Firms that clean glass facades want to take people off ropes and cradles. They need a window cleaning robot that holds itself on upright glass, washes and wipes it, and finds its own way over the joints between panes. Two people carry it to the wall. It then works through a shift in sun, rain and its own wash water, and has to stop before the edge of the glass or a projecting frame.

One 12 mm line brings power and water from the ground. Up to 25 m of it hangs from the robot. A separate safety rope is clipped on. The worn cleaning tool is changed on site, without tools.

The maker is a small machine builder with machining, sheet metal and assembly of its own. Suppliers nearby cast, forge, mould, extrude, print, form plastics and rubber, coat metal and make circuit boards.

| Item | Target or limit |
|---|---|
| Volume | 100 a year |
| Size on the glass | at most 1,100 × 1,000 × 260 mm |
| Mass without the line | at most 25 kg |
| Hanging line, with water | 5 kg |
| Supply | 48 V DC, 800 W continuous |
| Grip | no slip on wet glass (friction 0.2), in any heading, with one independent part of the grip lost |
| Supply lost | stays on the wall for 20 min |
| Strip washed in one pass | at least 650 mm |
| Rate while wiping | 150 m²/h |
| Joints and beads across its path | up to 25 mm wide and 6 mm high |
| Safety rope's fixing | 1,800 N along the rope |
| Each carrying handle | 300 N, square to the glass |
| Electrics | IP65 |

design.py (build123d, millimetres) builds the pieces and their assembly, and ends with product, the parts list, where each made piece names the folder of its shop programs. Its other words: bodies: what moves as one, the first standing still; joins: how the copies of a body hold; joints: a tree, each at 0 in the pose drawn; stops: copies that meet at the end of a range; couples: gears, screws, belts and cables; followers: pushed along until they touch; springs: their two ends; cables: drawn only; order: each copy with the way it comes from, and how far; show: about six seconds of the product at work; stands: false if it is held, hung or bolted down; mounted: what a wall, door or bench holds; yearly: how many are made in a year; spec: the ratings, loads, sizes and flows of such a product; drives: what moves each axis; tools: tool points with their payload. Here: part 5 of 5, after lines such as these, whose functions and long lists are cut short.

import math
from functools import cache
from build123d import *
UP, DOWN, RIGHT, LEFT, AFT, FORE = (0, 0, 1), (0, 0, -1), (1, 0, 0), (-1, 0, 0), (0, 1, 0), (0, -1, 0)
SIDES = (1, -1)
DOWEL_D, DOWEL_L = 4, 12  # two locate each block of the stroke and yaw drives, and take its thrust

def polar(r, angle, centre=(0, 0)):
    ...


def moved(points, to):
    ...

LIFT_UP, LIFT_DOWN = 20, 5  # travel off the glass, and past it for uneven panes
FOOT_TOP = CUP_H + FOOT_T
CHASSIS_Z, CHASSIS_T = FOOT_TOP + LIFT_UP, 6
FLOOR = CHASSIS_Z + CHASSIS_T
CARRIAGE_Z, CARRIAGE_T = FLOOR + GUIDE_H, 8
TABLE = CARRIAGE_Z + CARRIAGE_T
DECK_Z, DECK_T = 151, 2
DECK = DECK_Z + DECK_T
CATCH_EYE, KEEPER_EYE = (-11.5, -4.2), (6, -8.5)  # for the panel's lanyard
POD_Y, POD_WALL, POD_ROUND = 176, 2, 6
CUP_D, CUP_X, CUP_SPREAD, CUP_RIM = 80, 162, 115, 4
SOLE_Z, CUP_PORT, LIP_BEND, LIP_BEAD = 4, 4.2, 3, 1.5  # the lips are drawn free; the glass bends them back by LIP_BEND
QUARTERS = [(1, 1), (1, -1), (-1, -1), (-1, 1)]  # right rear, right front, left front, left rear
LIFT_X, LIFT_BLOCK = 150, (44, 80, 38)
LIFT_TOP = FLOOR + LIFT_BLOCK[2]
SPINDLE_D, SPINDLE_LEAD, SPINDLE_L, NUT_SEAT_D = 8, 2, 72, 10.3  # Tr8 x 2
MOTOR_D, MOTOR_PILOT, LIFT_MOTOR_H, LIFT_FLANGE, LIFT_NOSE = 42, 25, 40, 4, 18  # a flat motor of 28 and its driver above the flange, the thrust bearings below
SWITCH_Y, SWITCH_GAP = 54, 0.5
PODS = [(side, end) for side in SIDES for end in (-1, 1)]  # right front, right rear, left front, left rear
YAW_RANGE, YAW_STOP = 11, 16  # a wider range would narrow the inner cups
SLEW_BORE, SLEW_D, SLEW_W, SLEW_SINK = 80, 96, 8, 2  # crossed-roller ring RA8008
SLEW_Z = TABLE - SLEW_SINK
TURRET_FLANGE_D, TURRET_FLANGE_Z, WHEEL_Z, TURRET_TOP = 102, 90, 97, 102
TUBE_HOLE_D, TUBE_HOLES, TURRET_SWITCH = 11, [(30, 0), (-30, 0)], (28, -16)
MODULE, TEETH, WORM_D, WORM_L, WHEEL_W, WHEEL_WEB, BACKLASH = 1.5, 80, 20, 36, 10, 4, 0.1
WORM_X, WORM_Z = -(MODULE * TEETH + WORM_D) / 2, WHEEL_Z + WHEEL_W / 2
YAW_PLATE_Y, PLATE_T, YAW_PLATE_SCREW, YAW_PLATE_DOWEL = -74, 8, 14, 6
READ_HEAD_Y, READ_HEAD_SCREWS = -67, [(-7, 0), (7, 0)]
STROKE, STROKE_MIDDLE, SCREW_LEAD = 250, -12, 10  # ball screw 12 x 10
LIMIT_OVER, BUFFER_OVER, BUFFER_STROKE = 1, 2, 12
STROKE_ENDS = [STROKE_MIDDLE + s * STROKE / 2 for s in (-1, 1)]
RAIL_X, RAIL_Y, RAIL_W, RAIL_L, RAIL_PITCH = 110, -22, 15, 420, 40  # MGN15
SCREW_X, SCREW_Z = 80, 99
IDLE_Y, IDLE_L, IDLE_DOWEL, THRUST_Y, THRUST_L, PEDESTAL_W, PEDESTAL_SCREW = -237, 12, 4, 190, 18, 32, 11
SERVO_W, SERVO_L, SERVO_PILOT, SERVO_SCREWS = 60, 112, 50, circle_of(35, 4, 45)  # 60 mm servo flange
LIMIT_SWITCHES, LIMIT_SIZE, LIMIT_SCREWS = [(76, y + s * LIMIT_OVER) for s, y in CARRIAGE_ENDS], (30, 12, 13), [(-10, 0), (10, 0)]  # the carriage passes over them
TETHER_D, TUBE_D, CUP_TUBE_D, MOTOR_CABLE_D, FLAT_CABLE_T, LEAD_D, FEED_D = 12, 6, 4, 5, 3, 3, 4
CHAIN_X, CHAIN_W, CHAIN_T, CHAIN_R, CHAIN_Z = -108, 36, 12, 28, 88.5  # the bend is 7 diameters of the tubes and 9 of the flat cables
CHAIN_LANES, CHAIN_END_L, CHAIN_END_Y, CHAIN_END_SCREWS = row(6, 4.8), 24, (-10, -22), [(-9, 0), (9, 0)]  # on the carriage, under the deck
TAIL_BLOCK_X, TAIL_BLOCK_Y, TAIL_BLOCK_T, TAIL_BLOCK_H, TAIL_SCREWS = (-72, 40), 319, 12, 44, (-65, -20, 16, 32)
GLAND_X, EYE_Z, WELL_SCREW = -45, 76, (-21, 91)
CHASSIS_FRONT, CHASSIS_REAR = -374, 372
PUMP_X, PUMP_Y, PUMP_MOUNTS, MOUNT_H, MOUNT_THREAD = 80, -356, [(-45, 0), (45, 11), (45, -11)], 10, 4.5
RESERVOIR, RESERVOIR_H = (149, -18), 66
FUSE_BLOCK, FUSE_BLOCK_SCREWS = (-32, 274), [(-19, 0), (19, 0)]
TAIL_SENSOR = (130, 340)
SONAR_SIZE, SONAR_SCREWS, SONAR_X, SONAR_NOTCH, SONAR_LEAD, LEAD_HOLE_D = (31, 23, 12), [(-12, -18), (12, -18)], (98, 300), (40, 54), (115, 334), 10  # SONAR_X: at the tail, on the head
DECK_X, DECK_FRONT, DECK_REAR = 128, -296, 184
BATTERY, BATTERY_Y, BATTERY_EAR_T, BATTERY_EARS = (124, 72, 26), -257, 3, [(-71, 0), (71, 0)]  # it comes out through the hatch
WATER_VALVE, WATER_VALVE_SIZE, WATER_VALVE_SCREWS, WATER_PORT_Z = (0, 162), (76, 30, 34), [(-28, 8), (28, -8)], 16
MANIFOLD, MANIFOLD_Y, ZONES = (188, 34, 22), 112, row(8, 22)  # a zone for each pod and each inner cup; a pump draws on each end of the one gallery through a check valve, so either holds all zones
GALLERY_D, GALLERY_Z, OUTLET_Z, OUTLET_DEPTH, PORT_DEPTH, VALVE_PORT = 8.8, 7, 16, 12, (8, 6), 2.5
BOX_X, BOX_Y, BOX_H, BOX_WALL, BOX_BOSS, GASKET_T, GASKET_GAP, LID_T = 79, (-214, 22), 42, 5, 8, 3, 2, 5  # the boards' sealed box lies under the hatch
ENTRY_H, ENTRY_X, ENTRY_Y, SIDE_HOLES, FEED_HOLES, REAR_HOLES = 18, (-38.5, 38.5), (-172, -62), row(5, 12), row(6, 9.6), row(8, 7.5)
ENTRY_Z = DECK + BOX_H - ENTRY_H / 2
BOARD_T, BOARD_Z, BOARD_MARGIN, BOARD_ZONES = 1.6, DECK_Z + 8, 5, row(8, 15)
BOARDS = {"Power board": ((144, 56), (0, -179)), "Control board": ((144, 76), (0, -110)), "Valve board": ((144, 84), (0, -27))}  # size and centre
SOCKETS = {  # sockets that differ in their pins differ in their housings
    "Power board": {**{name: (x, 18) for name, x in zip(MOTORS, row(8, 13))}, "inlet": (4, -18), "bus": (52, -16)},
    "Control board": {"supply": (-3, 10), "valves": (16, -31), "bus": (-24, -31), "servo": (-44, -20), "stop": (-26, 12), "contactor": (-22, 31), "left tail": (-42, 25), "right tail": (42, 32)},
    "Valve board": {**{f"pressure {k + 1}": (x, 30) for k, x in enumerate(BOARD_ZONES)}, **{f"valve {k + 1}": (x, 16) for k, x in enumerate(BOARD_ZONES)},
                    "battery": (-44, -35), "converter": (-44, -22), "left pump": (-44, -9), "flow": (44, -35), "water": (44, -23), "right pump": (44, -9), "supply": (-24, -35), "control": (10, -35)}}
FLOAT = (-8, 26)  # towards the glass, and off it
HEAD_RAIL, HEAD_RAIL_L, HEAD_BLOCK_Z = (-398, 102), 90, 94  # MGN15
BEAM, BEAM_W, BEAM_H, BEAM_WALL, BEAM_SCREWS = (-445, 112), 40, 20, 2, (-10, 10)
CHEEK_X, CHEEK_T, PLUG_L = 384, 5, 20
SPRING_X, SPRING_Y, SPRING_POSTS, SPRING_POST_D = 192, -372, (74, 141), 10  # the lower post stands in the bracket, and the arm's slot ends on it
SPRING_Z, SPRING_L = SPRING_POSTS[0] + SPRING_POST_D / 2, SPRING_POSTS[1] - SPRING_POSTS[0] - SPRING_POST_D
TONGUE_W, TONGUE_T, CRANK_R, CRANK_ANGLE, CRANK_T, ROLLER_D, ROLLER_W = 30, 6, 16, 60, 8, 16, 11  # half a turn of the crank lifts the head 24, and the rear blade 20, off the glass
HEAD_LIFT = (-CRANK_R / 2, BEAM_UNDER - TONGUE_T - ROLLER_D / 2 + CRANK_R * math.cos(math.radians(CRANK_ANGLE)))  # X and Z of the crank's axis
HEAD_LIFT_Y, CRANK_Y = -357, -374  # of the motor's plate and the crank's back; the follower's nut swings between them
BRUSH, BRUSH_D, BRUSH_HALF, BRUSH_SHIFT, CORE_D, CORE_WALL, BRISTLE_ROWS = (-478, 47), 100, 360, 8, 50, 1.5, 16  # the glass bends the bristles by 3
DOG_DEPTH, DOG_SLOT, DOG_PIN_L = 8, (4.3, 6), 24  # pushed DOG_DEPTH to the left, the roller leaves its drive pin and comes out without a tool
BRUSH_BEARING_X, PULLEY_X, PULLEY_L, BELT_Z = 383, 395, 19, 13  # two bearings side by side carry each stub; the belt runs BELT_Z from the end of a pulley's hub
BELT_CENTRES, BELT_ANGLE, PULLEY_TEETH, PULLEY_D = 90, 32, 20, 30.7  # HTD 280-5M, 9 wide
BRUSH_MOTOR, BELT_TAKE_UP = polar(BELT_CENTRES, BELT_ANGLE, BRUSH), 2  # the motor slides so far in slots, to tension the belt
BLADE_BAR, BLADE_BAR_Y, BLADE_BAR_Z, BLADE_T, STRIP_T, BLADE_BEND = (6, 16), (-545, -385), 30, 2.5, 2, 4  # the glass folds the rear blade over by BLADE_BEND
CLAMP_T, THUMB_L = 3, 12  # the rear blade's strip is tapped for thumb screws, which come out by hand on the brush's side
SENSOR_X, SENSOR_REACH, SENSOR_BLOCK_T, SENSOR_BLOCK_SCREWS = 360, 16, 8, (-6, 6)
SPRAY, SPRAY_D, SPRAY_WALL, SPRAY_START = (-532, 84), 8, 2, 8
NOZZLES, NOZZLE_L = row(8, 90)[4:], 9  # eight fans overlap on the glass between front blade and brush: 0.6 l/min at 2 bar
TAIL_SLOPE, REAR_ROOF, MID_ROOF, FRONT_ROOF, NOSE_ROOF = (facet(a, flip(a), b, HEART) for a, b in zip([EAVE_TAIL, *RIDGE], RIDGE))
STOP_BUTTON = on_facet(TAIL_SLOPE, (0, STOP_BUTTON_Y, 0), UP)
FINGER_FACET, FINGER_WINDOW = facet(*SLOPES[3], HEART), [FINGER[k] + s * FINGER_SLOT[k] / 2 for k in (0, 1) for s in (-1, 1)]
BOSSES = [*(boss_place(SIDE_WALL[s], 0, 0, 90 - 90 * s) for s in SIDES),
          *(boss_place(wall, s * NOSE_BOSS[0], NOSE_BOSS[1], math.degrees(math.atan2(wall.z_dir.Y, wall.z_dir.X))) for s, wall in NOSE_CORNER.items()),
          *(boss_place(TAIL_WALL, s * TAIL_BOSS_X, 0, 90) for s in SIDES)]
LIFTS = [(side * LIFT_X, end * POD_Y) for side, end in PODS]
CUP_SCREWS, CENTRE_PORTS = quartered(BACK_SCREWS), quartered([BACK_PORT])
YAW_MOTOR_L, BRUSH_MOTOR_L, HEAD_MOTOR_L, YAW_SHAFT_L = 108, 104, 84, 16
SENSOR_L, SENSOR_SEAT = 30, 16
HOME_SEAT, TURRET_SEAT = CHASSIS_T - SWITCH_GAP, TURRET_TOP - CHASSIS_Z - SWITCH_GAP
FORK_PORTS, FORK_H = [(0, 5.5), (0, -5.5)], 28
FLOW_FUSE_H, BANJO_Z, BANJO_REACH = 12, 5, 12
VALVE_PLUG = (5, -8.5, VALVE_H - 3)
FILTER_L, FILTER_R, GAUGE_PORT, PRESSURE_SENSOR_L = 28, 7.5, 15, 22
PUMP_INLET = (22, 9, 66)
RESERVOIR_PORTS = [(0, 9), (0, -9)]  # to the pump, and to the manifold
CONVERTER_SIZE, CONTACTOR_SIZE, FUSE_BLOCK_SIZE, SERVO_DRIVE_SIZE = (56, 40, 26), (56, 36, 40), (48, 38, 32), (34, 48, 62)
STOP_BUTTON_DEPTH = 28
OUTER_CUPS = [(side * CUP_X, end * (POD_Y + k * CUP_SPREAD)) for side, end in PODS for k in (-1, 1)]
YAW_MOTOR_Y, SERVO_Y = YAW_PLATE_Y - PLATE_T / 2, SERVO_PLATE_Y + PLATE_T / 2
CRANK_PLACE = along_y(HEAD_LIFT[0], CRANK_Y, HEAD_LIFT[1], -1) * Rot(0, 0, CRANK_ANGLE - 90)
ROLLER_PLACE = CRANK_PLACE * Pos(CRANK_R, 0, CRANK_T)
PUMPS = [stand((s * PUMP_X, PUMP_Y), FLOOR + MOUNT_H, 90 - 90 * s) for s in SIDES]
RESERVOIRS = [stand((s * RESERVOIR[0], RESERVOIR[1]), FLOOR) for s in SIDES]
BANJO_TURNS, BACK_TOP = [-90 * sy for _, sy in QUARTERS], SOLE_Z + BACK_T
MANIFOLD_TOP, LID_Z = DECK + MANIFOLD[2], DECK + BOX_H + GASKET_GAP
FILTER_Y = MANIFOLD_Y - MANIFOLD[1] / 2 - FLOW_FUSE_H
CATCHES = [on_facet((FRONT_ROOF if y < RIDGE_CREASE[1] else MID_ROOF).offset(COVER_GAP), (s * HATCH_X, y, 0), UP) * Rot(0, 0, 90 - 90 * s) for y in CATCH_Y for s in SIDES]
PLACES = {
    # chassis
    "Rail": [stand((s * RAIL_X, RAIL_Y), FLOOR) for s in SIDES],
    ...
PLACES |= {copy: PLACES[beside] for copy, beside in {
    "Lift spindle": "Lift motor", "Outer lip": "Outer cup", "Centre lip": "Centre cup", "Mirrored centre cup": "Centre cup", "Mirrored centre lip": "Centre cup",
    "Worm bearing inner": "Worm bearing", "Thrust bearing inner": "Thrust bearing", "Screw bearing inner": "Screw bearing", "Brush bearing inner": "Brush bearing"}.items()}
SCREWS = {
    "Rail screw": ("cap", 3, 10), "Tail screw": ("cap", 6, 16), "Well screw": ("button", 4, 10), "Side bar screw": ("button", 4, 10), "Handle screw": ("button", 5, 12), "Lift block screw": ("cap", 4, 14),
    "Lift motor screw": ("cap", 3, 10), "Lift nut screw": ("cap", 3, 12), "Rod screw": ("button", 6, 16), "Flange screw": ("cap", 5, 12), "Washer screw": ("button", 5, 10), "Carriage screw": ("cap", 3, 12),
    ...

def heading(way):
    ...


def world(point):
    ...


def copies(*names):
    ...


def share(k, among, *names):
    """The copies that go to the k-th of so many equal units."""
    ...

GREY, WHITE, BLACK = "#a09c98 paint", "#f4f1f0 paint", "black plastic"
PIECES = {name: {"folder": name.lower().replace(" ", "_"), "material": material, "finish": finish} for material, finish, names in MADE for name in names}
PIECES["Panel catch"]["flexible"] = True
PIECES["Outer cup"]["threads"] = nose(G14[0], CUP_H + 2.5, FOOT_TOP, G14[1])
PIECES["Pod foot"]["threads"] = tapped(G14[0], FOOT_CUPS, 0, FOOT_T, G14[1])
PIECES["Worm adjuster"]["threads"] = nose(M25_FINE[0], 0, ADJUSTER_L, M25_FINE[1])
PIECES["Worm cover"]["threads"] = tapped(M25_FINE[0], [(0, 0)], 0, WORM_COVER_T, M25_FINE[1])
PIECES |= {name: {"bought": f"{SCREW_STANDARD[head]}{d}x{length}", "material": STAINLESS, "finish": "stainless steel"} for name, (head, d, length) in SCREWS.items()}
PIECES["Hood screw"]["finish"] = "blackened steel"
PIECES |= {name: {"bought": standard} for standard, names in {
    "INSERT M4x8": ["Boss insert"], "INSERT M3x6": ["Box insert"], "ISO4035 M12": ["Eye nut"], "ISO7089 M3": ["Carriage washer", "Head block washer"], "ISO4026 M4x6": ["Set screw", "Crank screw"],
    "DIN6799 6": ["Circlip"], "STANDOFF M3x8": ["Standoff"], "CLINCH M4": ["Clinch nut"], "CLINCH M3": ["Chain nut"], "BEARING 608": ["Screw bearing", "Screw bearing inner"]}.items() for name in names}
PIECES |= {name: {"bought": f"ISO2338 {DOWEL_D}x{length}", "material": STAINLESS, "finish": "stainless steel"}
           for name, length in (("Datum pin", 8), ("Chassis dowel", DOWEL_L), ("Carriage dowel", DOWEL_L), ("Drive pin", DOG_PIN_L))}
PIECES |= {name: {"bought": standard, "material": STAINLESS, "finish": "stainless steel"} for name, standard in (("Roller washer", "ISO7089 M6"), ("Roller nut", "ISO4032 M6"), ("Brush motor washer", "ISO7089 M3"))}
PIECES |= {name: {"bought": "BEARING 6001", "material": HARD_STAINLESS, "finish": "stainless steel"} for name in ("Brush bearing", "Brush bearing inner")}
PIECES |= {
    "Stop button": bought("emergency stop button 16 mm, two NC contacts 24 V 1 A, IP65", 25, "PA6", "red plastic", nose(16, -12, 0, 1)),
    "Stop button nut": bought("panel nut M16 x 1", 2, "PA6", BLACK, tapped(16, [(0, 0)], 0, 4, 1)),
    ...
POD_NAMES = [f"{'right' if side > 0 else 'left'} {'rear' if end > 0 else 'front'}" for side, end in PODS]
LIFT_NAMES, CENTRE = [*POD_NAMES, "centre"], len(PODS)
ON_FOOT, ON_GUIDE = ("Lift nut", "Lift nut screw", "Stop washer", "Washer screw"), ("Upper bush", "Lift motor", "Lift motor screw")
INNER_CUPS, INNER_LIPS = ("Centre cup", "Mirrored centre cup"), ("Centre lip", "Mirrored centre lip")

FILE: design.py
BODIES = {
    "centre foot": [*copies("Centre foot", *INNER_CUPS, *INNER_LIPS, "Cup screw", "Banjo", "Centre rod", "Flange screw"), *share(CENTRE, 5, *ON_FOOT)],
    "turret": [*copies("Turret", "Centre bush", "Turret switch", "Tube guide", "Yaw bearing inner", "Clamp disc", "Disc screw", "Turret pin", "Worm wheel", "Wheel screw", "Encoder strip"),
               *share(CENTRE, 5, *ON_GUIDE)],
    "carriage": copies("Carriage", "Yaw bearing", "Bearing ring", "Ring screw", "Yaw stop pin", "Worm block", "Grease case", "Worm bearing", "Worm cover", "Worm cover screw", "Worm adjuster", "Adjuster screw",
                       "Worm block screw", "Yaw motor plate", "Yaw plate screw", "Yaw motor", "Gearhead screw", "Read head", "Read head screw", "Carriage dowel", "Carriage chain end", "Chain screw", "Rail block",
                       "Carriage washer", "Carriage screw", "Nut bracket", "Nut bracket screw", "Ball nut", "Ball nut screw"),
    "worm": [*copies("Worm", "Worm bearing inner", "Yaw coupling", "Yaw shaft"), *share(0, 3, "Set screw")],
    "ball screw": [*copies("Ball screw", "Thrust bearing inner", "Screw bearing inner", "Circlip", "Lock nut", "Servo coupling", "Servo shaft"), *share(1, 3, "Set screw")],
    **{f"{name} spindle": share(k, 5, "Lift spindle") for k, name in enumerate(LIFT_NAMES)},
    **{f"{name} foot": [*share(k, 4, "Pod foot", "Outer cup", "Outer lip", "Fork fitting", "Cup fitting", "Pod rod", "Rod screw"), *share(k, 5, *ON_FOOT)] for k, name in enumerate(POD_NAMES)},
    "head": [*copies("Head beam", "Hood", "Right end cap", "Left end cap", "Head arm", "Head block", "Head block washer", "Head block screw", "Upper spring post", "Head tongue", "Tongue screw",
                     "Beam plug", "Hood rib", "Head cheek", "Brush housing", "Brush bearing", "Lip seal", "Brush motor", "Brush belt", "Blade bar", "Rear bar", "Rear strip", "Thumb screw", "Front blade", "Rear blade", "Blade strip",
                     "Sensor block", "Spray tube", "Nozzle", "Spray tee", "Beam screw", "Plug screw", "Cheek screw", "Housing screw", "Brush motor screw", "Blade bar screw", "Blade screw",
                     "Sensor block screw", "Spray screw", "Hood screw", "Cap screw", "Brush motor washer"), *share(1, 2, "Edge sensor", "Frame sensor", "Frame sensor screw")],
    "crank": copies("Head crank", "Head shaft", "Crank screw", "Roller stud", "Roller washer", "Roller nut"),
    "crank roller": copies("Crank roller"),
    "brush": [*copies("Brush core", "Bristles", "Brush hub", "Drive stub", "Drive pin"), *share(0, 2, "Brush bearing inner"), "Pulley-1", "Set screw-5"],
    "idle stub": [*copies("Idle stub", "Brush spring"), *share(1, 2, "Brush bearing inner")],
    "brush rotor": ["Brush shaft-1", "Pulley-2", "Set screw-6"]}
BODIES["body"] = [c for c in ["Chassis-1", *copies(*(name for name in PIECES if name != "Chassis"))] if not any(c in others for others in BODIES.values())]


def joined(how, parts, hosts):
    """The parts, in equal runs, each to its host."""
    return [[part, hosts[k * len(hosts) // len(parts)], how] for k, part in enumerate(parts)]


GUIDES = copies("Lift block", "Turret")
JOINS = [
    *joined("glue", copies("Panel catch"), ["Top panel-1"]), *joined("snap", copies("Panel catch"), copies("Panel keeper")),
    *joined("glue", copies("Shell boss", "Panel keeper", "Finger cup"), ["Body shell-1"]), ["Board box-1", "Deck-1", "glue"], ["Box gasket-1", "Box lid-1", "glue"],
    *joined("press", copies("Boss insert"), copies("Shell boss")), *joined("press", copies("Box insert"), ["Board box-1"]),  # knurled, and melted in
    *joined("press", copies("Upper bush"), GUIDES), *joined("press", copies("Lower bush", "Centre bush"), GUIDES),
    *joined("glue", copies("Outer lip", *INNER_LIPS), copies("Outer cup", *INNER_CUPS)),
    *joined("press", copies("Yaw stop pin"), ["Bearing ring-1"]), ["Turret pin-1", "Turret-1", "press"], ["Encoder strip-1", "Turret-1", "glue"], *joined("snap", copies("Tube guide"), ["Turret-1"]),
    *joined("press", copies("Datum pin", "Chassis dowel"), ["Chassis-1"]), *joined("press", copies("Chassis dowel"), copies("Thrust block", "Idle block", "Servo plate")),
    *joined("press", copies("Carriage dowel"), ["Carriage-1"]), *joined("press", copies("Carriage dowel"), copies("Worm block", "Yaw motor plate", "Nut bracket")),
    # a pressed inner ring is drawn at its bore's size; its seat is k5
    *joined("press", copies("Worm bearing inner"), ["Worm-1"]), ["Grease case-1", "Worm block-1", "glue"],
    *joined("press", copies("Thrust bearing"), ["Thrust block-1"]), ["Screw bearing inner-1", "Ball screw-1", "press"],
    ["Coupling guard-1", "Servo plate-1", "press"], *joined("press", copies("Standoff", "Clinch nut", "Chain nut"), ["Deck-1"]), *joined("press", copies("Check valve"), ["Manifold-1"]),
    *joined("glue", copies("Brush hub", "Bristles"), ["Brush core-1"]), ["Drive pin-1", "Drive stub-1", "press"],
    *joined("press", copies("Brush bearing inner"), copies("Drive stub", "Idle stub")), *joined("press", copies("Brush bearing"), copies("Brush housing")),
    *joined("press", copies("Lip seal"), copies("Brush housing")),
    *joined("press", copies("Spray tube"), ["Spray tee-1"])]  # pushed into collets and O-rings


def joint(name, kind, on, moves, at, axis, **more):
    return {"name": name, "type": kind, "on": on, "moves": moves, "at": world(at), "axis": heading(axis), **more}


LIFT_RANGE, LIFT_AXES, HEAD_UP = [-LIFT_DOWN, LIFT_UP], [*LIFTS, (0, 0)], 180 - CRANK_ANGLE
STROKE_RANGE = [STROKE_ENDS[0] - BUFFER_OVER, STROKE_ENDS[1] + BUFFER_OVER]  # the controller works between STROKE_ENDS; the rest is overtravel
JOINTS = [
    joint("centre lift", "slide", "centre foot", "turret", (0, 0, CHASSIS_Z), DOWN, range=LIFT_RANGE),
    joint("yaw", "hinge", "turret", "carriage", (0, 0, SLEW_Z + SLEW_W / 2), UP, range=[-YAW_RANGE, YAW_RANGE]),
    joint("stroke", "slide", "carriage", "body", (0, 0, CARRIAGE_Z), FORE, range=STROKE_RANGE),
    *(joint(f"{name} lift", "slide", "body", f"{name} foot", (*at, FLOOR), UP, range=LIFT_RANGE) for name, at in zip(POD_NAMES, LIFTS)),
    joint("head float", "slide", "body", "head", (0, HEAD_RAIL[0], HEAD_BLOCK_Z), UP, range=list(FLOAT)),
    joint("head lift", "hinge", "body", "crank", CRANK_PLACE.position, FORE, range=[-CRANK_ANGLE, HEAD_UP]),  # at its lower end the head rides free on the glass; at its upper, the crank stands on dead centre
    joint("crank roller", "hinge", "crank", "crank roller", ROLLER_PLACE.position, FORE),
    joint("brush", "hinge", "head", "brush", (0, *BRUSH), RIGHT),
    joint("idle stub", "hinge", "head", "idle stub", (-BRUSH_BEARING_X, *BRUSH), RIGHT),
    joint("brush rotor", "hinge", "head", "brush rotor", (CHEEK_X, *BRUSH_MOTOR), RIGHT),
    joint("worm", "hinge", "carriage", "worm", (WORM_X, 0, WORM_Z), AFT),
    joint("ball screw", "hinge", "body", "ball screw", (SCREW_X, THRUST_Y, SCREW_Z), AFT),
    *(joint(f"{name} spindle", "hinge", "turret" if k == CENTRE else "body", f"{name} spindle", (*at, LIFT_TOP), UP) for k, (name, at) in enumerate(zip(LIFT_NAMES, LIFT_AXES)))]
STOPS = [{"joint": name, "at": at, "between": between} for name, at, between in [
    *((f"{name} lift", LIFT_UP, [foot, "Turret-1" if k == CENTRE else "Chassis-1"]) for k, (name, foot) in enumerate(zip(LIFT_NAMES, copies("Pod foot", "Centre foot")))),
    *((f"{name} lift", -LIFT_DOWN, [share(k, 5, "Stop washer")[0], GUIDES[k]]) for k, name in enumerate(LIFT_NAMES)),
    *(("stroke", at, ["Carriage-1", buffer]) for at, buffer in zip(STROKE_RANGE, copies("Buffer"))),
    *(("head float", at, ["Head arm-1", "Lower spring post-1"]) for at in FLOAT)]]
FOLLOWERS = [{"joint": "head float", "between": ["Head tongue-1", "Crank roller-1"], "toward": -1}]
SPRINGS = [{"copy": f"Head spring-{k}", "from": ["body", world((s * SPRING_X, SPRING_Y, SPRING_Z))], "to": ["head", world((s * SPRING_X, SPRING_Y, SPRING_Z + SPRING_L))]} for k, s in enumerate(SIDES, 1)]
COUPLES = [
    *({"follows": f"{name} spindle", "drive": f"{name} lift", "ratio": -360 / SPINDLE_LEAD, "between": share(k, 5, "Lift spindle", "Lift nut"), "unit": True} for k, name in enumerate(LIFT_NAMES)),
    {"follows": "ball screw", "drive": "stroke", "ratio": -360 / SCREW_LEAD, "between": ["Ball screw-1", "Ball nut-1"], "unit": True},
    {"follows": "worm", "drive": "yaw", "ratio": -TEETH, "between": ["Worm-1", "Worm wheel-1"]},
    {"follows": "brush rotor", "drive": "brush", "between": ["Pulley-2", "Pulley-1"], "belt": "Brush belt-1"}]

DRIVES = [  # the lead screws lock themselves; lying across at full stroke, the body asks 51 N m of the yaw drive; in a climb the servo drive limits the stroke's thrust to 500 N, and to 100 N while the pods hold
    *({"joint": f"{name} lift", "by": share(k, 5, "Lift motor", "Lift spindle"), "rated": 200, "peak": 450, "speed": 80} for k, name in enumerate(LIFT_NAMES)),
    {"joint": "yaw", "by": ["Yaw motor-1", "Yaw shaft-1"], "rated": 60, "peak": 80, "speed": 32, "brake": True},  # 0.32 N m through 560:1, 36 % efficient; the driver limits the peak
    {"joint": "head lift", "by": ["Head motor-1", "Head shaft-1"], "rated": 3, "peak": 6, "speed": 360},
    {"joint": "stroke", "by": ["Servo-1", "Servo shaft-1"], "rated": 718, "peak": 1800, "speed": 500, "brake": True},
    {"joint": "brush", "by": ["Brush motor-1", "Brush shaft-1"], "rated": 1.9, "peak": 3.8, "speed": 1950}]


# ---------------------------------------------------------------- order of assembly

def put(parts, way=None, travel=None, *more):
    """From one way, or along several straight moves, each a way and a travel."""
    step = {"put": copies(parts) if isinstance(parts, str) and parts in PIECES else [parts] if isinstance(parts, str) else parts}
    if more:
        moves = [way, travel, *more]
        return step | {"path": [heading(Vector(w) * t) for w, t in zip(moves[::2], moves[1::2])]}
    return step | ({"from": heading(way), "travel": travel} if way else {})


def fasten(name, which=None, travel=None, out=1):
    """One step for each way that the copies' own axes point."""
    ways = {}
    for copy, place in zip(copies(name), PLACES[name]):
        if which is None or copy in which:
            ways.setdefault(tuple(round(v * out, 6) + 0 for v in Plane(place).z_dir), []).append(copy)
    return [put(parts, way, travel or SCREWS[name][2] + 4) for way, parts in ways.items()]


def group(name, steps, *way):
    return [{"group": name, "steps": steps}, *([put("@" + name, *way)] if way else [])]


def lift_drive(k):
    return [put(share(k, 5, "Lift motor", "Lift spindle", "Lift nut"), UP, 90), *fasten("Lift motor screw", share(k, 5, "Lift motor screw"))]


def bushes(k):
    return [put(share(k, 5, "Upper bush"), UP, 20), put(copies("Centre bush") if k == CENTRE else share(k, 4, "Lower bush"), DOWN, 20)]


def foot_unit(k):
    own, pod = lambda name: share(k, 5, name), lambda *names: share(k, 4, *names)
    if k == CENTRE:
        cups = zip(copies(*INNER_CUPS), copies(*INNER_LIPS), copies("Banjo")[::2] + copies("Banjo")[::-2])
        steps = [put("Centre foot"), put("Centre rod", DOWN, 95), *fasten("Flange screw"),
                 *(step for back, lip, banjo in cups for step in group(f"{back} unit", [put(back), put(lip, DOWN, 10), put(banjo, UP, 10)], DOWN, 20)), *fasten("Cup screw")]
    else:
        steps = [put(pod("Pod foot")), put(pod("Pod rod"), UP, 10), *fasten("Rod screw", pod("Rod screw")), put(pod("Outer cup"), DOWN, 15), put(pod("Outer lip"), DOWN, 10),
                 put(pod("Fork fitting", "Cup fitting"), UP, 10)]
    return [*group(f"{LIFT_NAMES[k]} foot unit", steps, DOWN, 100), *fasten("Lift nut screw", own("Lift nut screw")), put(own("Stop washer"), UP, 10), *fasten("Washer screw", own("Washer screw"))]


def bearing(name, k, way, travel=15):
    return put([f"{name}-{k}", f"{name} inner-{k}"], way, travel)


def dowels(name, k):
    """Driven in from below, they draw a block to its place before its screws go in."""
    return put(share(k, 3, name), DOWN, DOWEL_L + 4)


def brush_end(k, stub, way, last):
    inward = tuple(-Vector(way))
    shaft = group(f"stub {k}", [put(stub), *(bearing("Brush bearing", n, way, 42) for n in (2 * k - 1, 2 * k))], inward, 52)
    return [*group(f"housing {k}", [put(f"Brush housing-{k}"), *shaft, put(f"Lip seal-{k}", inward, 35), last], way, 50), *fasten("Housing screw", share(k - 1, 2, "Housing screw"))]


def frame_sensors(k, way):
    return [put(share(k, 2, "Frame sensor"), way, 10), *fasten("Frame sensor screw", share(k, 2, "Frame sensor screw"))]


def both_sides(name, travel):
    return [put(share(k, 2, name), way, travel) for k, way in enumerate((RIGHT, LEFT))]


CARRIAGE_ORDER = [
    put("Carriage"),
    *group("turret unit", [put("Turret"), *bushes(CENTRE), put("Turret pin", AFT, 16), put("Encoder strip", FORE, 15), put("Turret switch", UP, 60), put("Tube guide", UP, 35),
                           *group("ring unit", [put("Bearing ring"), put("Yaw stop pin", UP, 14)], DOWN, 45),
                           bearing("Yaw bearing", 1, DOWN) | {"travel": 40}, put("Clamp disc", DOWN, 35), *fasten("Disc screw")], UP, 45),
    *fasten("Ring screw"), put("Read head", FORE, 20), *fasten("Read head screw"), put("Worm wheel", UP, 30), *fasten("Wheel screw"), *lift_drive(CENTRE),
    *group("worm unit", [put("Worm block"), put("Grease case", UP, 40), *group("worm shaft", [put("Worm"), bearing("Worm bearing", 1, FORE, 25), bearing("Worm bearing", 2, AFT)], AFT, 100),
                         put("Worm cover", AFT, 10), *fasten("Worm cover screw"), put("Worm adjuster", AFT, 14), *fasten("Adjuster screw", None, 10),
                         put("Yaw coupling", FORE, 15), *fasten("Set screw", ["Set screw-2"], 10)], LEFT, 40),
    dowels("Carriage dowel", 0), *fasten("Worm block screw"),
    *group("yaw motor unit", [put("Yaw motor plate"), put(copies("Yaw motor", "Yaw shaft"), FORE, 25), *fasten("Gearhead screw")], FORE, 25),
    dowels("Carriage dowel", 1), *fasten("Yaw plate screw"), *fasten("Set screw", ["Set screw-1"], 10),
    put("Nut bracket", UP, 40), dowels("Carriage dowel", 2), *fasten("Nut bracket screw"), put("Carriage chain end", UP, 20), *fasten("Chain screw")]
DECK_ORDER = [
    put("Deck"), put("Standoff", UP, 10), put("Clinch nut", DOWN, 10), put("Chain nut", UP, 10), put("Deck chain end", DOWN, 20), *fasten("Deck chain screw"),
    *group("manifold unit", [put("Manifold"), put("Check valve", UP, 12), put("Valve", UP, 10), *fasten("Valve screw"), put("Flow fuse", FORE, 10), put("Filter", FORE, 10),
                             put("Pressure sensor", UP, 10), *both_sides("Manifold fitting", 10)], UP, 20),
    put("Water valve", UP, 20), *fasten("Deck unit screw"), put(copies(*BOARDS), UP, 20), *fasten("Board screw"),
    *group("box", [put("Board box"), put("Box insert", UP, 10)], UP, 50), *fasten("Box screw"), put(copies("Side entry", "Feed entry", "Rear entry"), UP, 25)]
COVER_ORDER = [
    put("Body shell"),
    *(step for k, place in enumerate(BOSSES, 1) for step in group(f"boss {k}", [put(f"Shell boss-{k}"), put(f"Boss insert-{k}", DOWN, 12)], tuple(-Plane(place).x_dir), 20)),
    put("Panel keeper", DOWN, 25), put("Finger cup", tuple(-FINGER_FACET.z_dir), 20),
    put(copies("Right front pod", "Right rear pod"), RIGHT, 70), put(copies("Left front pod", "Left rear pod"), LEFT, 70), *fasten("Pod screw"),
    put("Stop button", tuple(TAIL_SLOPE.z_dir), 35), put("Stop button nut", tuple(-TAIL_SLOPE.z_dir), 28)]
HEAD_ORDER = [
    put("Head beam"), *both_sides("Beam plug", 25), *fasten("Plug screw"),
    put("Head arm", UP, 20), *fasten("Upper spring post", None, 12), put("Hood rib", UP, 20), *fasten("Beam screw", None, BEAM_H + 12), put("Head tongue", DOWN, 10), *fasten("Tongue screw", None, BEAM_H + 12),
    *group("right cheek", [put("Head cheek-1"), put(copies("Brush motor", "Brush shaft"), LEFT, 35), put("Brush motor washer", RIGHT, 5), *fasten("Brush motor screw")], RIGHT, 20), *fasten("Cheek screw", share(0, 2, "Cheek screw")),
    *brush_end(1, "Drive stub", RIGHT, put("Drive pin", UP, DOG_PIN_L)),
    *group("roller", [put("Brush core"), put("Bristles", RIGHT, 2 * BRUSH_HALF + 5), *both_sides("Brush hub", 20)], LEFT, 40),
    *group("spray bar", [put("Spray tee"), *both_sides("Spray tube", 20), *fasten("Nozzle", None, 10)], LEFT, 20), *fasten("Spray screw", ["Spray screw-1"]),
    put(copies("Blade bar", "Rear bar"), DOWN, 40), *fasten("Blade bar screw", share(0, 2, "Blade bar screw")),
    put("Head cheek-2", LEFT, 20), *fasten("Cheek screw", share(1, 2, "Cheek screw")), *fasten("Blade bar screw", share(1, 2, "Blade bar screw")), *fasten("Spray screw", ["Spray screw-2"]),
    *brush_end(2, "Idle stub", LEFT, put("Brush spring", RIGHT, 35)),
    *group("belt drive", [put("Pulley"), put("Brush belt") | {"in_place": "wound"}], RIGHT, 25), *fasten("Set screw", share(2, 3, "Set screw"), 10),  # an endless belt, laid round both pulleys
    put("Front blade", FORE, 20), put("Rear blade", AFT, 20), *fasten("Blade strip", None, 10), *fasten("Blade screw"), put("Rear strip", AFT, 10), *fasten("Thumb screw", None, THUMB_L + 4),
    put("Sensor block", UP, 10), *fasten("Sensor block screw"), put(share(1, 2, "Edge sensor"), UP, 20), *frame_sensors(1, UP),
    put("Right end cap", RIGHT, 40), put("Left end cap", LEFT, 40), *fasten("Cap screw")]
ORDER = [
    put("Chassis"),
    put("Datum pin", UP, 10), put("Rail", UP, 20), *fasten("Rail screw"), put(copies("Rail block")[::2], FORE, RAIL_L / 2 + 10), put(copies("Rail block")[1::2], AFT, RAIL_L / 2 + 10),
    put("Limit switch", UP, 20), *fasten("Limit switch screw"),
    *group("tail", [put("Tail block"), put("Tail well", AFT, 20), *fasten("Well screw"), put("Rope eye", AFT, 25), put("Eye nut", FORE, 12), put("Cable gland", AFT, 16)], UP, 20), *fasten("Tail screw"),
    *(step for k in range(CENTRE) for step in group(f"{POD_NAMES[k]} lift unit", [put(GUIDES[k]), *bushes(k)], UP, 20)), *fasten("Lift block screw"),
    *(step for k in range(CENTRE) for step in lift_drive(k)), put("Home switch", UP, 12), put(share(0, 2, "Edge sensor"), UP, 20), *frame_sensors(0, DOWN), put("Lead grommet", UP, 10),
    *(step for k, way in enumerate((RIGHT, LEFT)) for step in group(f"side {k + 1}", [put(f"Side bar-{k + 1}"), put(share(k, 2, "Handle"), way, 10), *fasten("Handle screw", share(k, 2, "Handle screw"))], way, 20)),
    *fasten("Side bar screw"),
    *group("carriage unit", CARRIAGE_ORDER, UP, 110), put("Carriage washer", UP, 5), *fasten("Carriage screw"),
    put(copies("Ball screw", "Ball nut"), FORE, 260), *fasten("Ball nut screw"),
    bearing("Screw bearing", 1, FORE), put("Circlip", FORE, 10), put("Idle block", FORE, 20),
    *group("thrust unit", [put("Thrust block"), bearing("Thrust bearing", 1, AFT, 22), bearing("Thrust bearing", 2, AFT),
                          put("Thrust cover", AFT, 10), *fasten("Thrust cover screw")], AFT, 40), dowels("Chassis dowel", 0), dowels("Chassis dowel", 1), *fasten("Pedestal screw"),
    put("Lock nut", AFT, 22), put("Servo coupling", AFT, 16), *group("servo mount", [put("Servo plate"), put("Coupling guard", FORE, 10)], AFT, 45), dowels("Chassis dowel", 2), *fasten("Servo plate screw"),
    put(copies("Servo", "Servo shaft"), AFT, 35), *fasten("Servo screw"), *fasten("Set screw", share(1, 3, "Set screw"), 20),
    *(step for k, way in enumerate((FORE, AFT), 1) for step in group(f"stop {k}", [put(f"End stop-{k}"), put(f"Buffer-{k}", way, 45)], UP, 40)),
    *fasten("End stop screw"),
    *(step for k in range(len(LIFT_NAMES)) for step in foot_unit(k)),
    put("Pump mount", UP, 10), put("Vacuum pump", UP, 20), *fasten("Pump screw"), put("Reservoir", UP, 12),
    put(copies("Contactor", "Converter", "Fuse block", "Servo drive"), UP, 20), *fasten("Unit screw"), put("Deck post", UP, 20), *fasten("Post screw"),
    *group("head lift unit", [put("Head lift plate"), put(copies("Head motor", "Head shaft"), AFT, 30), *fasten("Head motor screw"),
                              *group("crank unit", [put("Head crank"), put(copies("Roller stud", "Crank roller"), FORE, 20), put("Roller washer", AFT, 12), put("Roller nut", AFT, 12)], FORE, 15),
                              *fasten("Crank screw", None, 10)], UP, 80), *fasten("Head lift screw"),
    *group("deck unit", DECK_ORDER, UP, 40), *fasten("Deck screw"),
    *(step for k, way in enumerate((RIGHT, LEFT)) for step in group(f"bracket {k + 1}", [put(f"Head bracket-{k + 1}"), put(f"Head rail-{k + 1}", way, 15),
                                                                                       *fasten("Head rail screw", share(k, 2, "Head rail screw"))], UP, 20)),
    *fasten("Head bracket screw"), put("Head block", UP, HEAD_RAIL_L),
    *group("cover", COVER_ORDER, UP, 200), *fasten("Shell screw"),  # the stop button's lead is then drawn through the hatch, and plugged in before the box is shut
    *group("head unit", HEAD_ORDER, FORE, 140), *both_sides("Head block washer", 5), *fasten("Head block screw"),
    *(put(post, way, 55, UP, 120) for post, way in zip(copies("Lower spring post"), (RIGHT, LEFT))), put("Head spring", AFT, 15),
    put("Hood", UP, 200), *fasten("Hood screw"),
    *group("lid", [put("Box lid"), put("Box gasket", DOWN, 10)], UP, 40), *fasten("Lid screw"),
    put("Battery", UP, 90), *fasten("Battery screw"), *group("panel", [put("Top panel"), put("Panel catch", DOWN, 20)], UP, 30)]


def pods_at(height):
    return {f"{name} lift": height for name in POD_NAMES}


SHOW = [
    {"move": pods_at(LIFT_UP) | {"head lift": HEAD_UP}, "seconds": 0.5},
    {"move": {"centre lift": -LIFT_DOWN, "stroke": STROKE_ENDS[0]}, "seconds": 0.8},
    {"move": {"centre lift": 0, "head lift": 0, "brush": 180}, "seconds": 0.5},
    {"move": {"stroke": STROKE_ENDS[1], "brush": 1620}, "seconds": 1.5, "steady": True},
    {"move": {"head lift": HEAD_UP, "brush": 1800}, "seconds": 0.4},
    {"move": {"stroke": 0, "yaw": YAW_RANGE}, "seconds": 1},
    {"move": {"yaw": -YAW_RANGE}, "seconds": 1.4, "steady": True},
    {"move": {"yaw": 0}, "seconds": 1},
    {"move": pods_at(0) | {"head lift": 0}, "seconds": 0.5}]


# ---------------------------------------------------------------- cables and tubes

def run(d, finish, *route, bend=3.6):
    """A line through corners that are rounded to bend x d, or to their fourth number; a name says which link carries the corners after it."""
    points, radii, links, link = [], [], [], "body"
    for item in route:
        if isinstance(item, str):
            link = item
        else:
            x, y, z, *radius = item
            points.append(Vector(x, y, z))
            radii.append(radius[0] if radius else bend * d)
            links.append(link)
    legs = [b - a for a, b in zip(points, points[1:])]
    ways = [leg.normalized() for leg in legs]
    wanted = [0, *(r * math.tan(math.radians(a.get_angle(b)) / 2) for r, a, b in zip(radii[1:], ways, ways[1:])), 0]
    room = [1, *(leg.length / max(a + b, 1e-6) for leg, a, b in zip(legs, wanted, wanted[1:])), 1]
    through = []
    for k, (point, want) in enumerate(zip(points, wanted)):
        cut = want * min(1, room[k], room[k + 1])
        for way, s in ((ways[max(k - 1, 0)], -1), (ways[min(k, len(ways) - 1)], 1)):
            at = world(point + way * (s * cut))
            if not through or math.dist(at, through[-1][1]) > 1:
                through.append([links[k], at, heading(way)])
    return {"d": d, "finish": finish, "through": through}


def wire(d, *route):
    return run(d, "black rubber", *route)


def tube(d, *route):
    return run(d, "blue plastic", *route)


def socket(board, name, z=BOARD_Z + BOARD_T):
    return (*moved([SOCKETS[board + " board"][name]], BOARDS[board + " board"][1])[0], z)


def plug(board, name, over):
    """Down into an upright socket from that height."""
    return [socket(board, name, over), socket(board, name)]


def arch(d, first, second, over):
    return wire(d, *plug(*first, over)[::-1], *plug(*second, over))


GROMMETS = {name: (s, y + k) for s, strips in ((-1, (("plus", "minus", "left front", "left rear", "centre", "yaw"), ("left tail", "contactor", "battery", "converter", "left pump"))),
                                               (1, (("head lift", "brush", "right front", "right rear", "servo"), ("stop", "right tail", "flow", "water", "right pump"))))
            for y, names in zip(ENTRY_Y, strips) for k, name in zip(FEED_HOLES if "plus" in names else SIDE_HOLES, names)}
INLET_PINS = {"plus": -3.6, "minus": 3.6}  # XT60


def into_box(board, name, x):
    """From so far out, through its grommet, to its socket."""
    s, y = GROMMETS[name]
    outside, inside = (s * x, y, ENTRY_Z), (s * (BOX_X - 17), y, ENTRY_Z)
    if name in INLET_PINS:
        pin = Vector(socket(board, "inlet", BOARD_Z + 5)) + (0, INLET_PINS[name], 0)
        return [outside, inside, (-30, pin.Y, pin.Z), pin]
    return [outside, *[inside] * (abs(socket(board, name)[1] - y) >= 3), *plug(board, name, ENTRY_Z)]


def from_tail(board, name, x, z=ENTRY_Z):
    """Over the deck's rear edge, and along the loom beside the box."""
    s, y = GROMMETS[name]
    return [(s * x, DECK_REAR, z - 14), (s * x, LOOM_Y, z), *([(s * x, y + 50, z)] if z != ENTRY_Z else []), *into_box(board, name, x)]


def in_chain(x):
    """From the carriage's end link round the bight, and back to the deck's."""
    bight = (CHAIN_END_Y[0] + CHAIN_END_L / 2) + (STROKE_ENDS[1] + BUFFER_OVER + BUFFER_STROKE) / 2 + CHAIN_R
    return [(x, bight, CHAIN_Z, CHAIN_R), "body", (x, bight, CHAIN_TOP, CHAIN_R)]


def into_filter(zone, y, z, side):
    """Along the deck from that side, between box and manifold."""
    x, mouth = ZONES[zone], DECK + OUTLET_Z
    return [*([(x + side * 28, y, z)] if z != mouth else []), (x, y, mouth), (x, FILTER_Y - FILTER_L + 4, mouth)]


def pod_lines(k):
    """The tube between a foot's two cups, its feed, and the home switch's lead."""
    (side, end), foot = PODS[k], f"{POD_NAMES[k]} foot"
    at = lambda x, y, z: (side * x, end * y, z)
    inner, outer, fork, over = POD_Y - CUP_SPREAD, POD_Y + CUP_SPREAD, FOOT_TOP + FORK_H - 4, LIFT_TOP - 1
    zone, y, z = [(3, 41, 158), (7, 41, 169), (4, 32, 160), (0, 41, 169)][k]
    across = [at(134, 50, 171), (side * 112, y, z)] if end > 0 else [at(140, 46, 168), (side * 125, -15, z + 2), (side * 125, y, z)]
    return [tube(CUP_TUBE_D, foot, at(CUP_X, outer, FOOT_TOP + 13), at(CUP_X, outer, over), at(176.5, POD_Y + 56, over), at(176.5, POD_Y - 50, over), at(CUP_X, inner + 5.5, over), at(CUP_X, inner + 5.5, fork)),
            tube(CUP_TUBE_D, foot, at(CUP_X, inner - 5.5, fork), at(CUP_X, inner - 5.5, 116), "body", *across, *into_filter(zone, y, z, side)),
            wire(LEAD_D, at(LIFT_X, POD_Y - SWITCH_Y, FLOOR + SENSOR_L - HOME_SEAT), at(LIFT_X, POD_Y - SWITCH_Y, LIFT_PLUG_Z), at(145, POD_Y - 8, LIFT_PLUG_Z))]


def centre_line(k):
    """From an inner cup up through the turret, round the chain and on to its filter."""
    (s, end), low, over, back = QUARTERS[k], BACK_TOP + BANJO_Z, TURRET_TOP + 20, DECK + 20
    (hole, _), beside = TUBE_HOLES[k // 2], end * 2.2
    lane, (zone, y, z) = (2, 0, 3, 1)[k], [(5, 27.5, 169), (1, 36.5, 169), (6, 27.5, 164), (2, 32, 169)][k]
    x, across = CHAIN_X + CHAIN_LANES[lane], -62 + 5 * lane
    return tube(CUP_TUBE_D, "centre foot", (*polar(BANJO_REACH - 4, BANJO_TURNS[k], CENTRE_PORTS[k]), low), (hole, beside, low), "turret", (hole, beside, over), "carriage", (hole + s * (3 + beside), across, over),
                (x, across, over), (x, across, CHAIN_Z), *in_chain(x), (x, RISER_Y, CHAIN_TOP), (x, RISER_Y, back + 1), (x, y, z), *into_filter(zone, y, z, -1))


def carriage_cable(lane, name, *start):
    """A flat cable for continuous flexing."""
    x = CHAIN_X + CHAIN_LANES[lane]
    return wire(FLAT_CABLE_T, *start, *in_chain(x), (x, RISER_Y, CHAIN_TOP), (x, RISER_Y, DECK + 14), (x, -115, DECK + 14), *into_box("Power", name, -x))


def side_lines(k):
    """One pump's tubes and lead, and the cables to one side's lift motors."""
    s, side = SIDES[k], ("right", "left")[k]
    at = lambda x, y, z: (s * x, y, z)
    upper, lower = ((RESERVOIRS[k] * Pos(*port, RESERVOIR_H + 4)).position for port in RESERVOIR_PORTS)
    inlet = (PUMPS[k] * Pos(PUMP_INLET) * Pos(0, 0, -4)).position
    gallery, pump, under = DECK + GALLERY_Z, FLOOR + MOUNT_H, DECK_Z - 4
    riser = [at(98, -38, 144)] if s > 0 else [at(98, -130, 144), at(106, -105, 180), at(106, -60, 180)]
    return [tube(TUBE_D, at(MANIFOLD[0] / 2 + 13, MANIFOLD_Y, gallery), at(133, MANIFOLD_Y, gallery), at(133, 20, gallery), (lower.X, lower.Y, gallery), lower),
            tube(TUBE_D, upper, (upper.X, upper.Y, under), at(131, -36, under), at(131, -100, under), at(121, -140, under), at(121, -270, under), (inlet.X, inlet.Y, under), inlet),
            wire(LEAD_D, at(45, PUMP_Y, pump + 39.5), at(45, PUMP_Y, 144), at(98, -290, 144), *riser, *into_box("Valve", f"{side} pump", 93)),
            wire(MOTOR_CABLE_D, at(138, -POD_Y, LIFT_PLUG_Z + 3), at(138, -POD_Y, 156), *into_box("Power", f"{side} front", 104)),
            wire(MOTOR_CABLE_D, at(138, POD_Y, LIFT_PLUG_Z + 3), at(138, POD_Y, 150), at(117, POD_Y - 12, 168), at(117, LOOM_Y, 180), at(117, -120, 180), *into_box("Power", f"{side} rear", 110))]


def sensor_leads(s):
    """One side's edge and frame sensors on the head, and its frame sensor at the tail."""
    at = lambda x, y, z: (s * x, y, z)
    (w, d, h), (y, z) = SONAR_SIZE, (BLADE_BAR_Y[0] - 7, BLADE_BAR_Z + (BLADE_BAR[1] + SONAR_SIZE[2]) / 2)
    to_motor = lambda y, x: [(x, y, 112), (x, y, 134), (x, BRUSH_PLUG[1], 134), (x, *BRUSH_PLUG[1:])]
    return [wire(LEAD_D, "head", at(SENSOR_X, *HEAD_SENSOR), at(SENSOR_X, HEAD_SENSOR[0], 82), at(350, -522, 112), at(340, -470, 112), *to_motor(-470, BRUSH_PLUG[0] + 1.5 * s)),
            wire(LEAD_D, "head", at(SONAR_X[1] + w / 2, y, z), at(330, y, z), at(330, y, 88), at(330, -522, 112), at(330, -474, 112), *to_motor(-474, BRUSH_PLUG[0] + 4.5 * s)),
            wire(LEAD_D, at(SONAR_X[0] + 8, CHASSIS_REAR - d, CHASSIS_Z - h / 2), at(*SONAR_LEAD, CHASSIS_Z - 10), at(*SONAR_LEAD, 90), at(140, 280, 110), at(145, 215, LIFT_PLUG_Z), at(145, POD_Y + 8, LIFT_PLUG_Z))]


def zone_leads(k):
    """A zone's sensor and valve, through the rear of the box."""
    x, (sensor, valve), wall = ZONES[k], [middle + hole for middle in ENTRY_X for hole in REAR_HOLES][2 * k:2 * k + 2], BOX_Y[1] + 10
    gauge, plug_y, plug_z = FILTER_Y - GAUGE_PORT, MANIFOLD_Y + VALVE_PLUG[1] - 0.4, MANIFOLD_TOP + VALVE_PLUG[2]
    top = DECK + OUTLET_Z + FILTER_R + PRESSURE_SENSOR_L
    last = lambda hole, name: [(hole, wall, ENTRY_Z), (hole, socket("Valve", name)[1], ENTRY_Z), socket("Valve", name)]
    return [wire(2.5, (x, gauge, top), (x, gauge, top + 9.5), (x, gauge - 15, top + 9.5), *last(sensor, f"pressure {k + 1}")),
            wire(2.5, (x + VALVE_PLUG[0], plug_y, plug_z), (x + VALVE_PLUG[0], gauge - 12, plug_z), *last(valve, f"valve {k + 1}"))]


LIFT_PLUG_Z, CENTRE_PLUG_Z = (top + LIFT_MOTOR_H + 3.5 for top in (LIFT_TOP, TURRET_TOP))
CHAIN_TOP, RISER_Y, LOOM_Y = CHAIN_Z + 2 * CHAIN_R, -58, 100
YAW_PLUG = (YAW_MOTOR_Y - YAW_MOTOR_L + 7, WORM_Z + MOTOR_D / 2 + 3.5)
BRUSH_PLUG = (CHEEK_X - BRUSH_MOTOR_L + 7, *polar(MOTOR_D / 2 + 3.5, BELT_ANGLE, BRUSH_MOTOR))
HEAD_PLUG = (HEAD_LIFT_Y + PLATE_T / 2 + HEAD_MOTOR_L - 7, HEAD_LIFT[1] + MOTOR_D / 2 + 3.5)
FUSE_TOP, CONVERTER_TOP, CONTACTOR_TOP, DRIVE_TOP = (FLOOR + size[2] for size in (FUSE_BLOCK_SIZE, CONVERTER_SIZE, CONTACTOR_SIZE, SERVO_DRIVE_SIZE))
HEAD_SENSOR = (BLADE_BAR_Y[0] - SENSOR_REACH, BLADE_BAR_Z + BLADE_BAR[1] / 2 + SENSOR_BLOCK_T + SENSOR_L - SENSOR_SEAT)
LIMIT_LEADS = [[(x - LIMIT_SIZE[1] / 2, y, FLOOR + 9), (58, y, FLOOR + 9)] for x, y in LIMIT_SWITCHES]
GLAND_FACE, WATER_Z = TAIL_BLOCK_Y - TAIL_BLOCK_T / 2, DECK + WATER_PORT_Z
TETHER = [(GLAND_X, GLAND_FACE, EYE_Z), (GLAND_X, 450, EYE_Z), (-160, 450, 150), (-203, 325, 150), (-227, 190, 160), (-224, -100, 172), (-229, -300, 178),
          "head", (-244, -428, 182), (-272, -590, 162), (-277, -740, 150), (-292, -870, 150), (-354, -1040, 150)]
LANYARD = [(CATCHES[2] * Pos(x, y, z)).position for x, y, z in ((CATCH_EYE[0], 0, CATCH_EYE[1]), (CATCH_EYE[0], -25, -8), (-130, -25, -10), (-130, -40, -8), (KEEPER_EYE[0], -40, -8.5), (KEEPER_EYE[0], 0, KEEPER_EYE[1]))]

# The tether holds two cores of 4 mm2 and a 6 mm water line, which part behind the gland
# Rails and what they feed
# 48 V 17 A, 36 A peak  tether -> fuse box -> contactor (30 A fuse, 50 A contact) and converter (5 A fuse)
#   Behind the 30 A fuse run single cores of 4 mm2: plus through the contactor, minus straight from the fuse box. Each enters the boards' box by its own grommet.
#   The stop button's first contact holds the contactor; the second is the servo drive's safe torque off. The brakes of stroke and yaw fall in, and the cups keep their vacuum.
#   contactor -> servo drive -> servo's windings (10 A, 30 A peak) and brake (24 V 0.3 A), one cable; encoder, one cable; two limit switches, a lead each
#   contactor -> power board -> a 5 A fuse each: five lift motors (1.7 A, 3.75 A peak), yaw and brush motors (2.1 A, 4.2 A peak), head lift motor (0.6 A, 1.3 A peak)
#     The most at once: four pods at their peak, with brush and head lift, 21 A; or the stroke at its peak with the brush, 34 A for a tenth of a second.
#     Each motor has its driver inside, and one cable with power and CAN. Home switch -> its lift motor; read head and brake -> yaw motor
#     The head's two edge sensors and two frame sensors -> brush motor; the tail's frame sensors -> the rear lift motors (24 V 0.02 A each, from the driver)
# 24 V 4 A  converter, or the battery if the tether fails (5 A fuses) -> valve board, where each branch has a fuse that blows long before these
#   -> two vacuum pumps (0.5 A, 1.5 A fuses); eight valves (0.08 A, one 1 A fuse); water valve (0.17 A) and its flow switch, from the converter only; a lead each
#   -> control board (2 A fuse), which makes 5 V and 3.3 V and is the CAN master; from it the stop button (0.5 A fuse) and the tail's two edge sensors (0.1 A fuses), a lead each
# 5 V 0.1 A  valve board -> eight pressure sensors, a lead each; their signals and the eleven switching lines share the ribbon to the control board
CABLES = [
    run(TETHER_D, "black rubber", *TETHER, bend=40),
    *(wire(FEED_D, (x, GLAND_FACE, EYE_Z - 2.5), (x, FUSE_BLOCK[1] + FUSE_BLOCK_SIZE[1] / 2, EYE_Z - 2.5)) for s in SIDES for x in [GLAND_X + s * FEED_D / 2]),
    wire(FEED_D, (-30, 270, FUSE_TOP), (-30, 270, 112), (-78, 274, 112), (-78, 274, CONTACTOR_TOP)),
    wire(4, (-52, 284, FUSE_TOP), (-52, 284, 102), (-84, 304, 102), (-84, 304, CONVERTER_TOP)),
    wire(FEED_D, (-80, 253, CONTACTOR_TOP), (-80, 253, 139), (12, 259, 139), (12, 259, DRIVE_TOP)),
    wire(FEED_D, (-20, 266, FUSE_TOP), (-20, 266, 139), (12, 266, 139), (12, 266, DRIVE_TOP)),
    wire(FEED_D, (-110, 253, CONTACTOR_TOP), (-110, 253, 135), *from_tail("Power", "plus", 112, 178)),
    wire(FEED_D, (-40, 260, FUSE_TOP), (-40, 260, 118), (-108, 230, 140), *from_tail("Power", "minus", 108, 178)),
    wire(4, (-100, 304, CONVERTER_TOP), (-100, 304, 135), *from_tail("Valve", "converter", 98)),
    wire(LEAD_D, (-103, 268, CONTACTOR_TOP), (-103, 268, 135), *from_tail("Control", "contactor", 102.5)),
    wire(6, (32, 259, DRIVE_TOP), (32, 259, 165), (SCREW_X, SERVO_Y + 32, 165), (SCREW_X, SERVO_Y + 32, SCREW_Z + SERVO_W / 2 + 11)),
    wire(5, (30, 297, DRIVE_TOP), (30, 297, 158), (SCREW_X, SERVO_Y + 80, 158), (SCREW_X, SERVO_Y + 80, SCREW_Z + SERVO_W / 2 + 8)),
    wire(4, (22, 259, DRIVE_TOP), (22, 259, 150), (100, 222, 160), *from_tail("Control", "servo", 112.5)),
    # the stop button's lead has a loop to spare, and stays plugged in while the shell is lifted off
    wire(4, *((STOP_BUTTON * Pos(0, 0, -STOP_BUTTON_DEPTH - k)).position for k in (0, 14)), (-14, 290, 168), (-14, 240, 176), (-90, 240, 176), (-90, 205, 178), (96, 205, 178), *from_tail("Control", "stop", 108)),
    wire(MOTOR_CABLE_D, (-BATTERY[0] / 2, BATTERY_Y + 20, 166), (-89, BATTERY_Y + 20, 166), (-89, -200, 174), (-89, -120, 174), (-103, -92, 179), *into_box("Valve", "battery", 103)),
    arch(3.5, ("Power", "bus"), ("Control", "bus"), 177), arch(3.5, ("Valve", "supply"), ("Control", "supply"), 177), arch(1.5, ("Control", "valves"), ("Valve", "control"), 177),
    *(wire(LEAD_D, (s * TAIL_SENSOR[0], TAIL_SENSOR[1], FLOOR + SENSOR_L - SENSOR_SEAT), (s * TAIL_SENSOR[0], TAIL_SENSOR[1], 105), (s * 118, 280, 142), *from_tail("Control", name, x))
      for s, name, x in zip(SIDES, ("right tail", "left tail"), (104, 106))),
    run(1.5, "white plastic", *LANYARD),
    run(CHAIN_T, BLACK, "carriage", (CHAIN_X, CHAIN_END_Y[0] + CHAIN_END_L / 2, CHAIN_Z), *in_chain(CHAIN_X), (CHAIN_X, CHAIN_END_Y[1] + CHAIN_END_L / 2, CHAIN_TOP)),
    carriage_cable(5, "centre", "turret", (0, -16, CENTRE_PLUG_Z), (0, -40, CENTRE_PLUG_Z), "carriage", (-60, -40, 130), *((CHAIN_X + CHAIN_LANES[5], -40, z) for z in (130, CHAIN_Z))),
    carriage_cable(4, "yaw", "carriage", (WORM_X - 8, *YAW_PLUG), (CHAIN_X + CHAIN_LANES[4], *YAW_PLUG), (CHAIN_X + CHAIN_LANES[4], -140, CHAIN_Z)),
    wire(LEAD_D, "carriage", (0, READ_HEAD_Y - 7, TABLE + 10), (0, -92, TABLE + 10), (-40, -120, 126), (-40, *YAW_PLUG), (WORM_X + 8, *YAW_PLUG)),
    wire(LEAD_D, "turret", (*TURRET_SWITCH, TURRET_TOP + 8), (24, -13, CENTRE_PLUG_Z), (8, -9, CENTRE_PLUG_Z)),

    wire(LEAD_D, *LIMIT_LEADS[0], (58, -256, FLOOR + 9), (58, -256, 144), (58, 120, 144), (40, 226, 144), (14, 278, 144), (14, 278, DRIVE_TOP)),
    wire(LEAD_D, *LIMIT_LEADS[1], (56, 196, FLOOR + 9), (54, 196, 132), (44, 270, 132), (28, 280, 132), (28, 280, DRIVE_TOP)),
    # head
    wire(MOTOR_CABLE_D, (HEAD_LIFT[0] + 8, *HEAD_PLUG), (104, HEAD_PLUG[0], 126), (104, GROMMETS["head lift"][1], 132), *into_box("Power", "head lift", 104)),
    wire(MOTOR_CABLE_D, "head", (BRUSH_PLUG[0] - 6, *BRUSH_PLUG[1:]), (255, *BRUSH_PLUG[1:]), (220, -356, 84), "body", (156, -356, 84), (140, -300, 100), (111, -262, 138),
         (111, GROMMETS["brush"][1], 138), *into_box("Power", "brush", 111)),
    *(line for s in SIDES for line in sensor_leads(s)),
    # air and water
    *(line for k in range(len(PODS)) for line in pod_lines(k)), *map(centre_line, range(len(QUARTERS))), *(line for k in range(len(SIDES)) for line in side_lines(k)),
    *(line for k in range(len(ZONES)) for line in zone_leads(k)),
    wire(LEAD_D, (30, WATER_VALVE[1], DECK + 29), (97, WATER_VALVE[1], DECK + 29), (97, LOOM_Y, ENTRY_Z), *into_box("Valve", "water", 97)),
    wire(LEAD_D, (26, WATER_VALVE[1] - WATER_VALVE_SIZE[1] / 2, WATER_Z), (26, 135, WATER_Z), (100.5, 135, 180), (100.5, LOOM_Y, ENTRY_Z), *into_box("Valve", "flow", 100.5)),
    tube(TUBE_D, (GLAND_X, GLAND_FACE, EYE_Z + 3), (GLAND_X, 299, EYE_Z + 3), (-64, 256, WATER_Z), (-64, WATER_VALVE[1], WATER_Z), (8 - WATER_VALVE_SIZE[0] / 2, WATER_VALVE[1], WATER_Z)),
    tube(TUBE_D, (WATER_VALVE_SIZE[0] / 2 - 8, WATER_VALVE[1], WATER_Z), (56, WATER_VALVE[1], WATER_Z), (88, WATER_VALVE[1], 138), (88, -250, 138), (22, -300, 138), (22, -345, 70), (22, -419, 70),
         "head", (40, -419, 136), (20, -490, 136), (0, SPRAY[0], 130), (0, SPRAY[0], SPRAY[1] + 16))]

product = {
    "name": "Facade cleaning robot", "yearly": 100, "pieces": PIECES, "bodies": BODIES, "joins": JOINS, "joints": JOINTS, "stops": STOPS, "couples": COUPLES, "followers": FOLLOWERS, "drives": DRIVES,
    "springs": SPRINGS, "tools": [{"on": "Cable gland-1", "at": world((GLAND_X, TAIL_BLOCK_Y, EYE_Z)), "payload_kg": 5}],  # 25 m of hanging tether, with its water
    "cables": CABLES, "order": ORDER, "show": SHOW,
    "stands": False, "mounted": copies(*INNER_LIPS),
    "spec": {"grams": 25000, "volts": 48, "watts": 800, "loads": [
        {"on": "Rope eye-1", "newtons": 1800, "way": heading(AFT)}, {"on": "Handle-1", "newtons": 300, "way": heading(UP)}], "flows": [
        {"of": "water", "bar": 2, "in": world((0, SPRAY[0], SPRAY[1] + 8)), "out": world((PLACES["Nozzle"][0] * Pos(0, 0, NOZZLE_L - 2)).position), "bore": 1.5},
        {"of": "air", "bar": 0.75, "in": world((*OUTER_CUPS[1], SOLE_Z + 1)), "out": world((*OUTER_CUPS[1], FOOT_TOP + 4)), "bore": 2.5}]}}
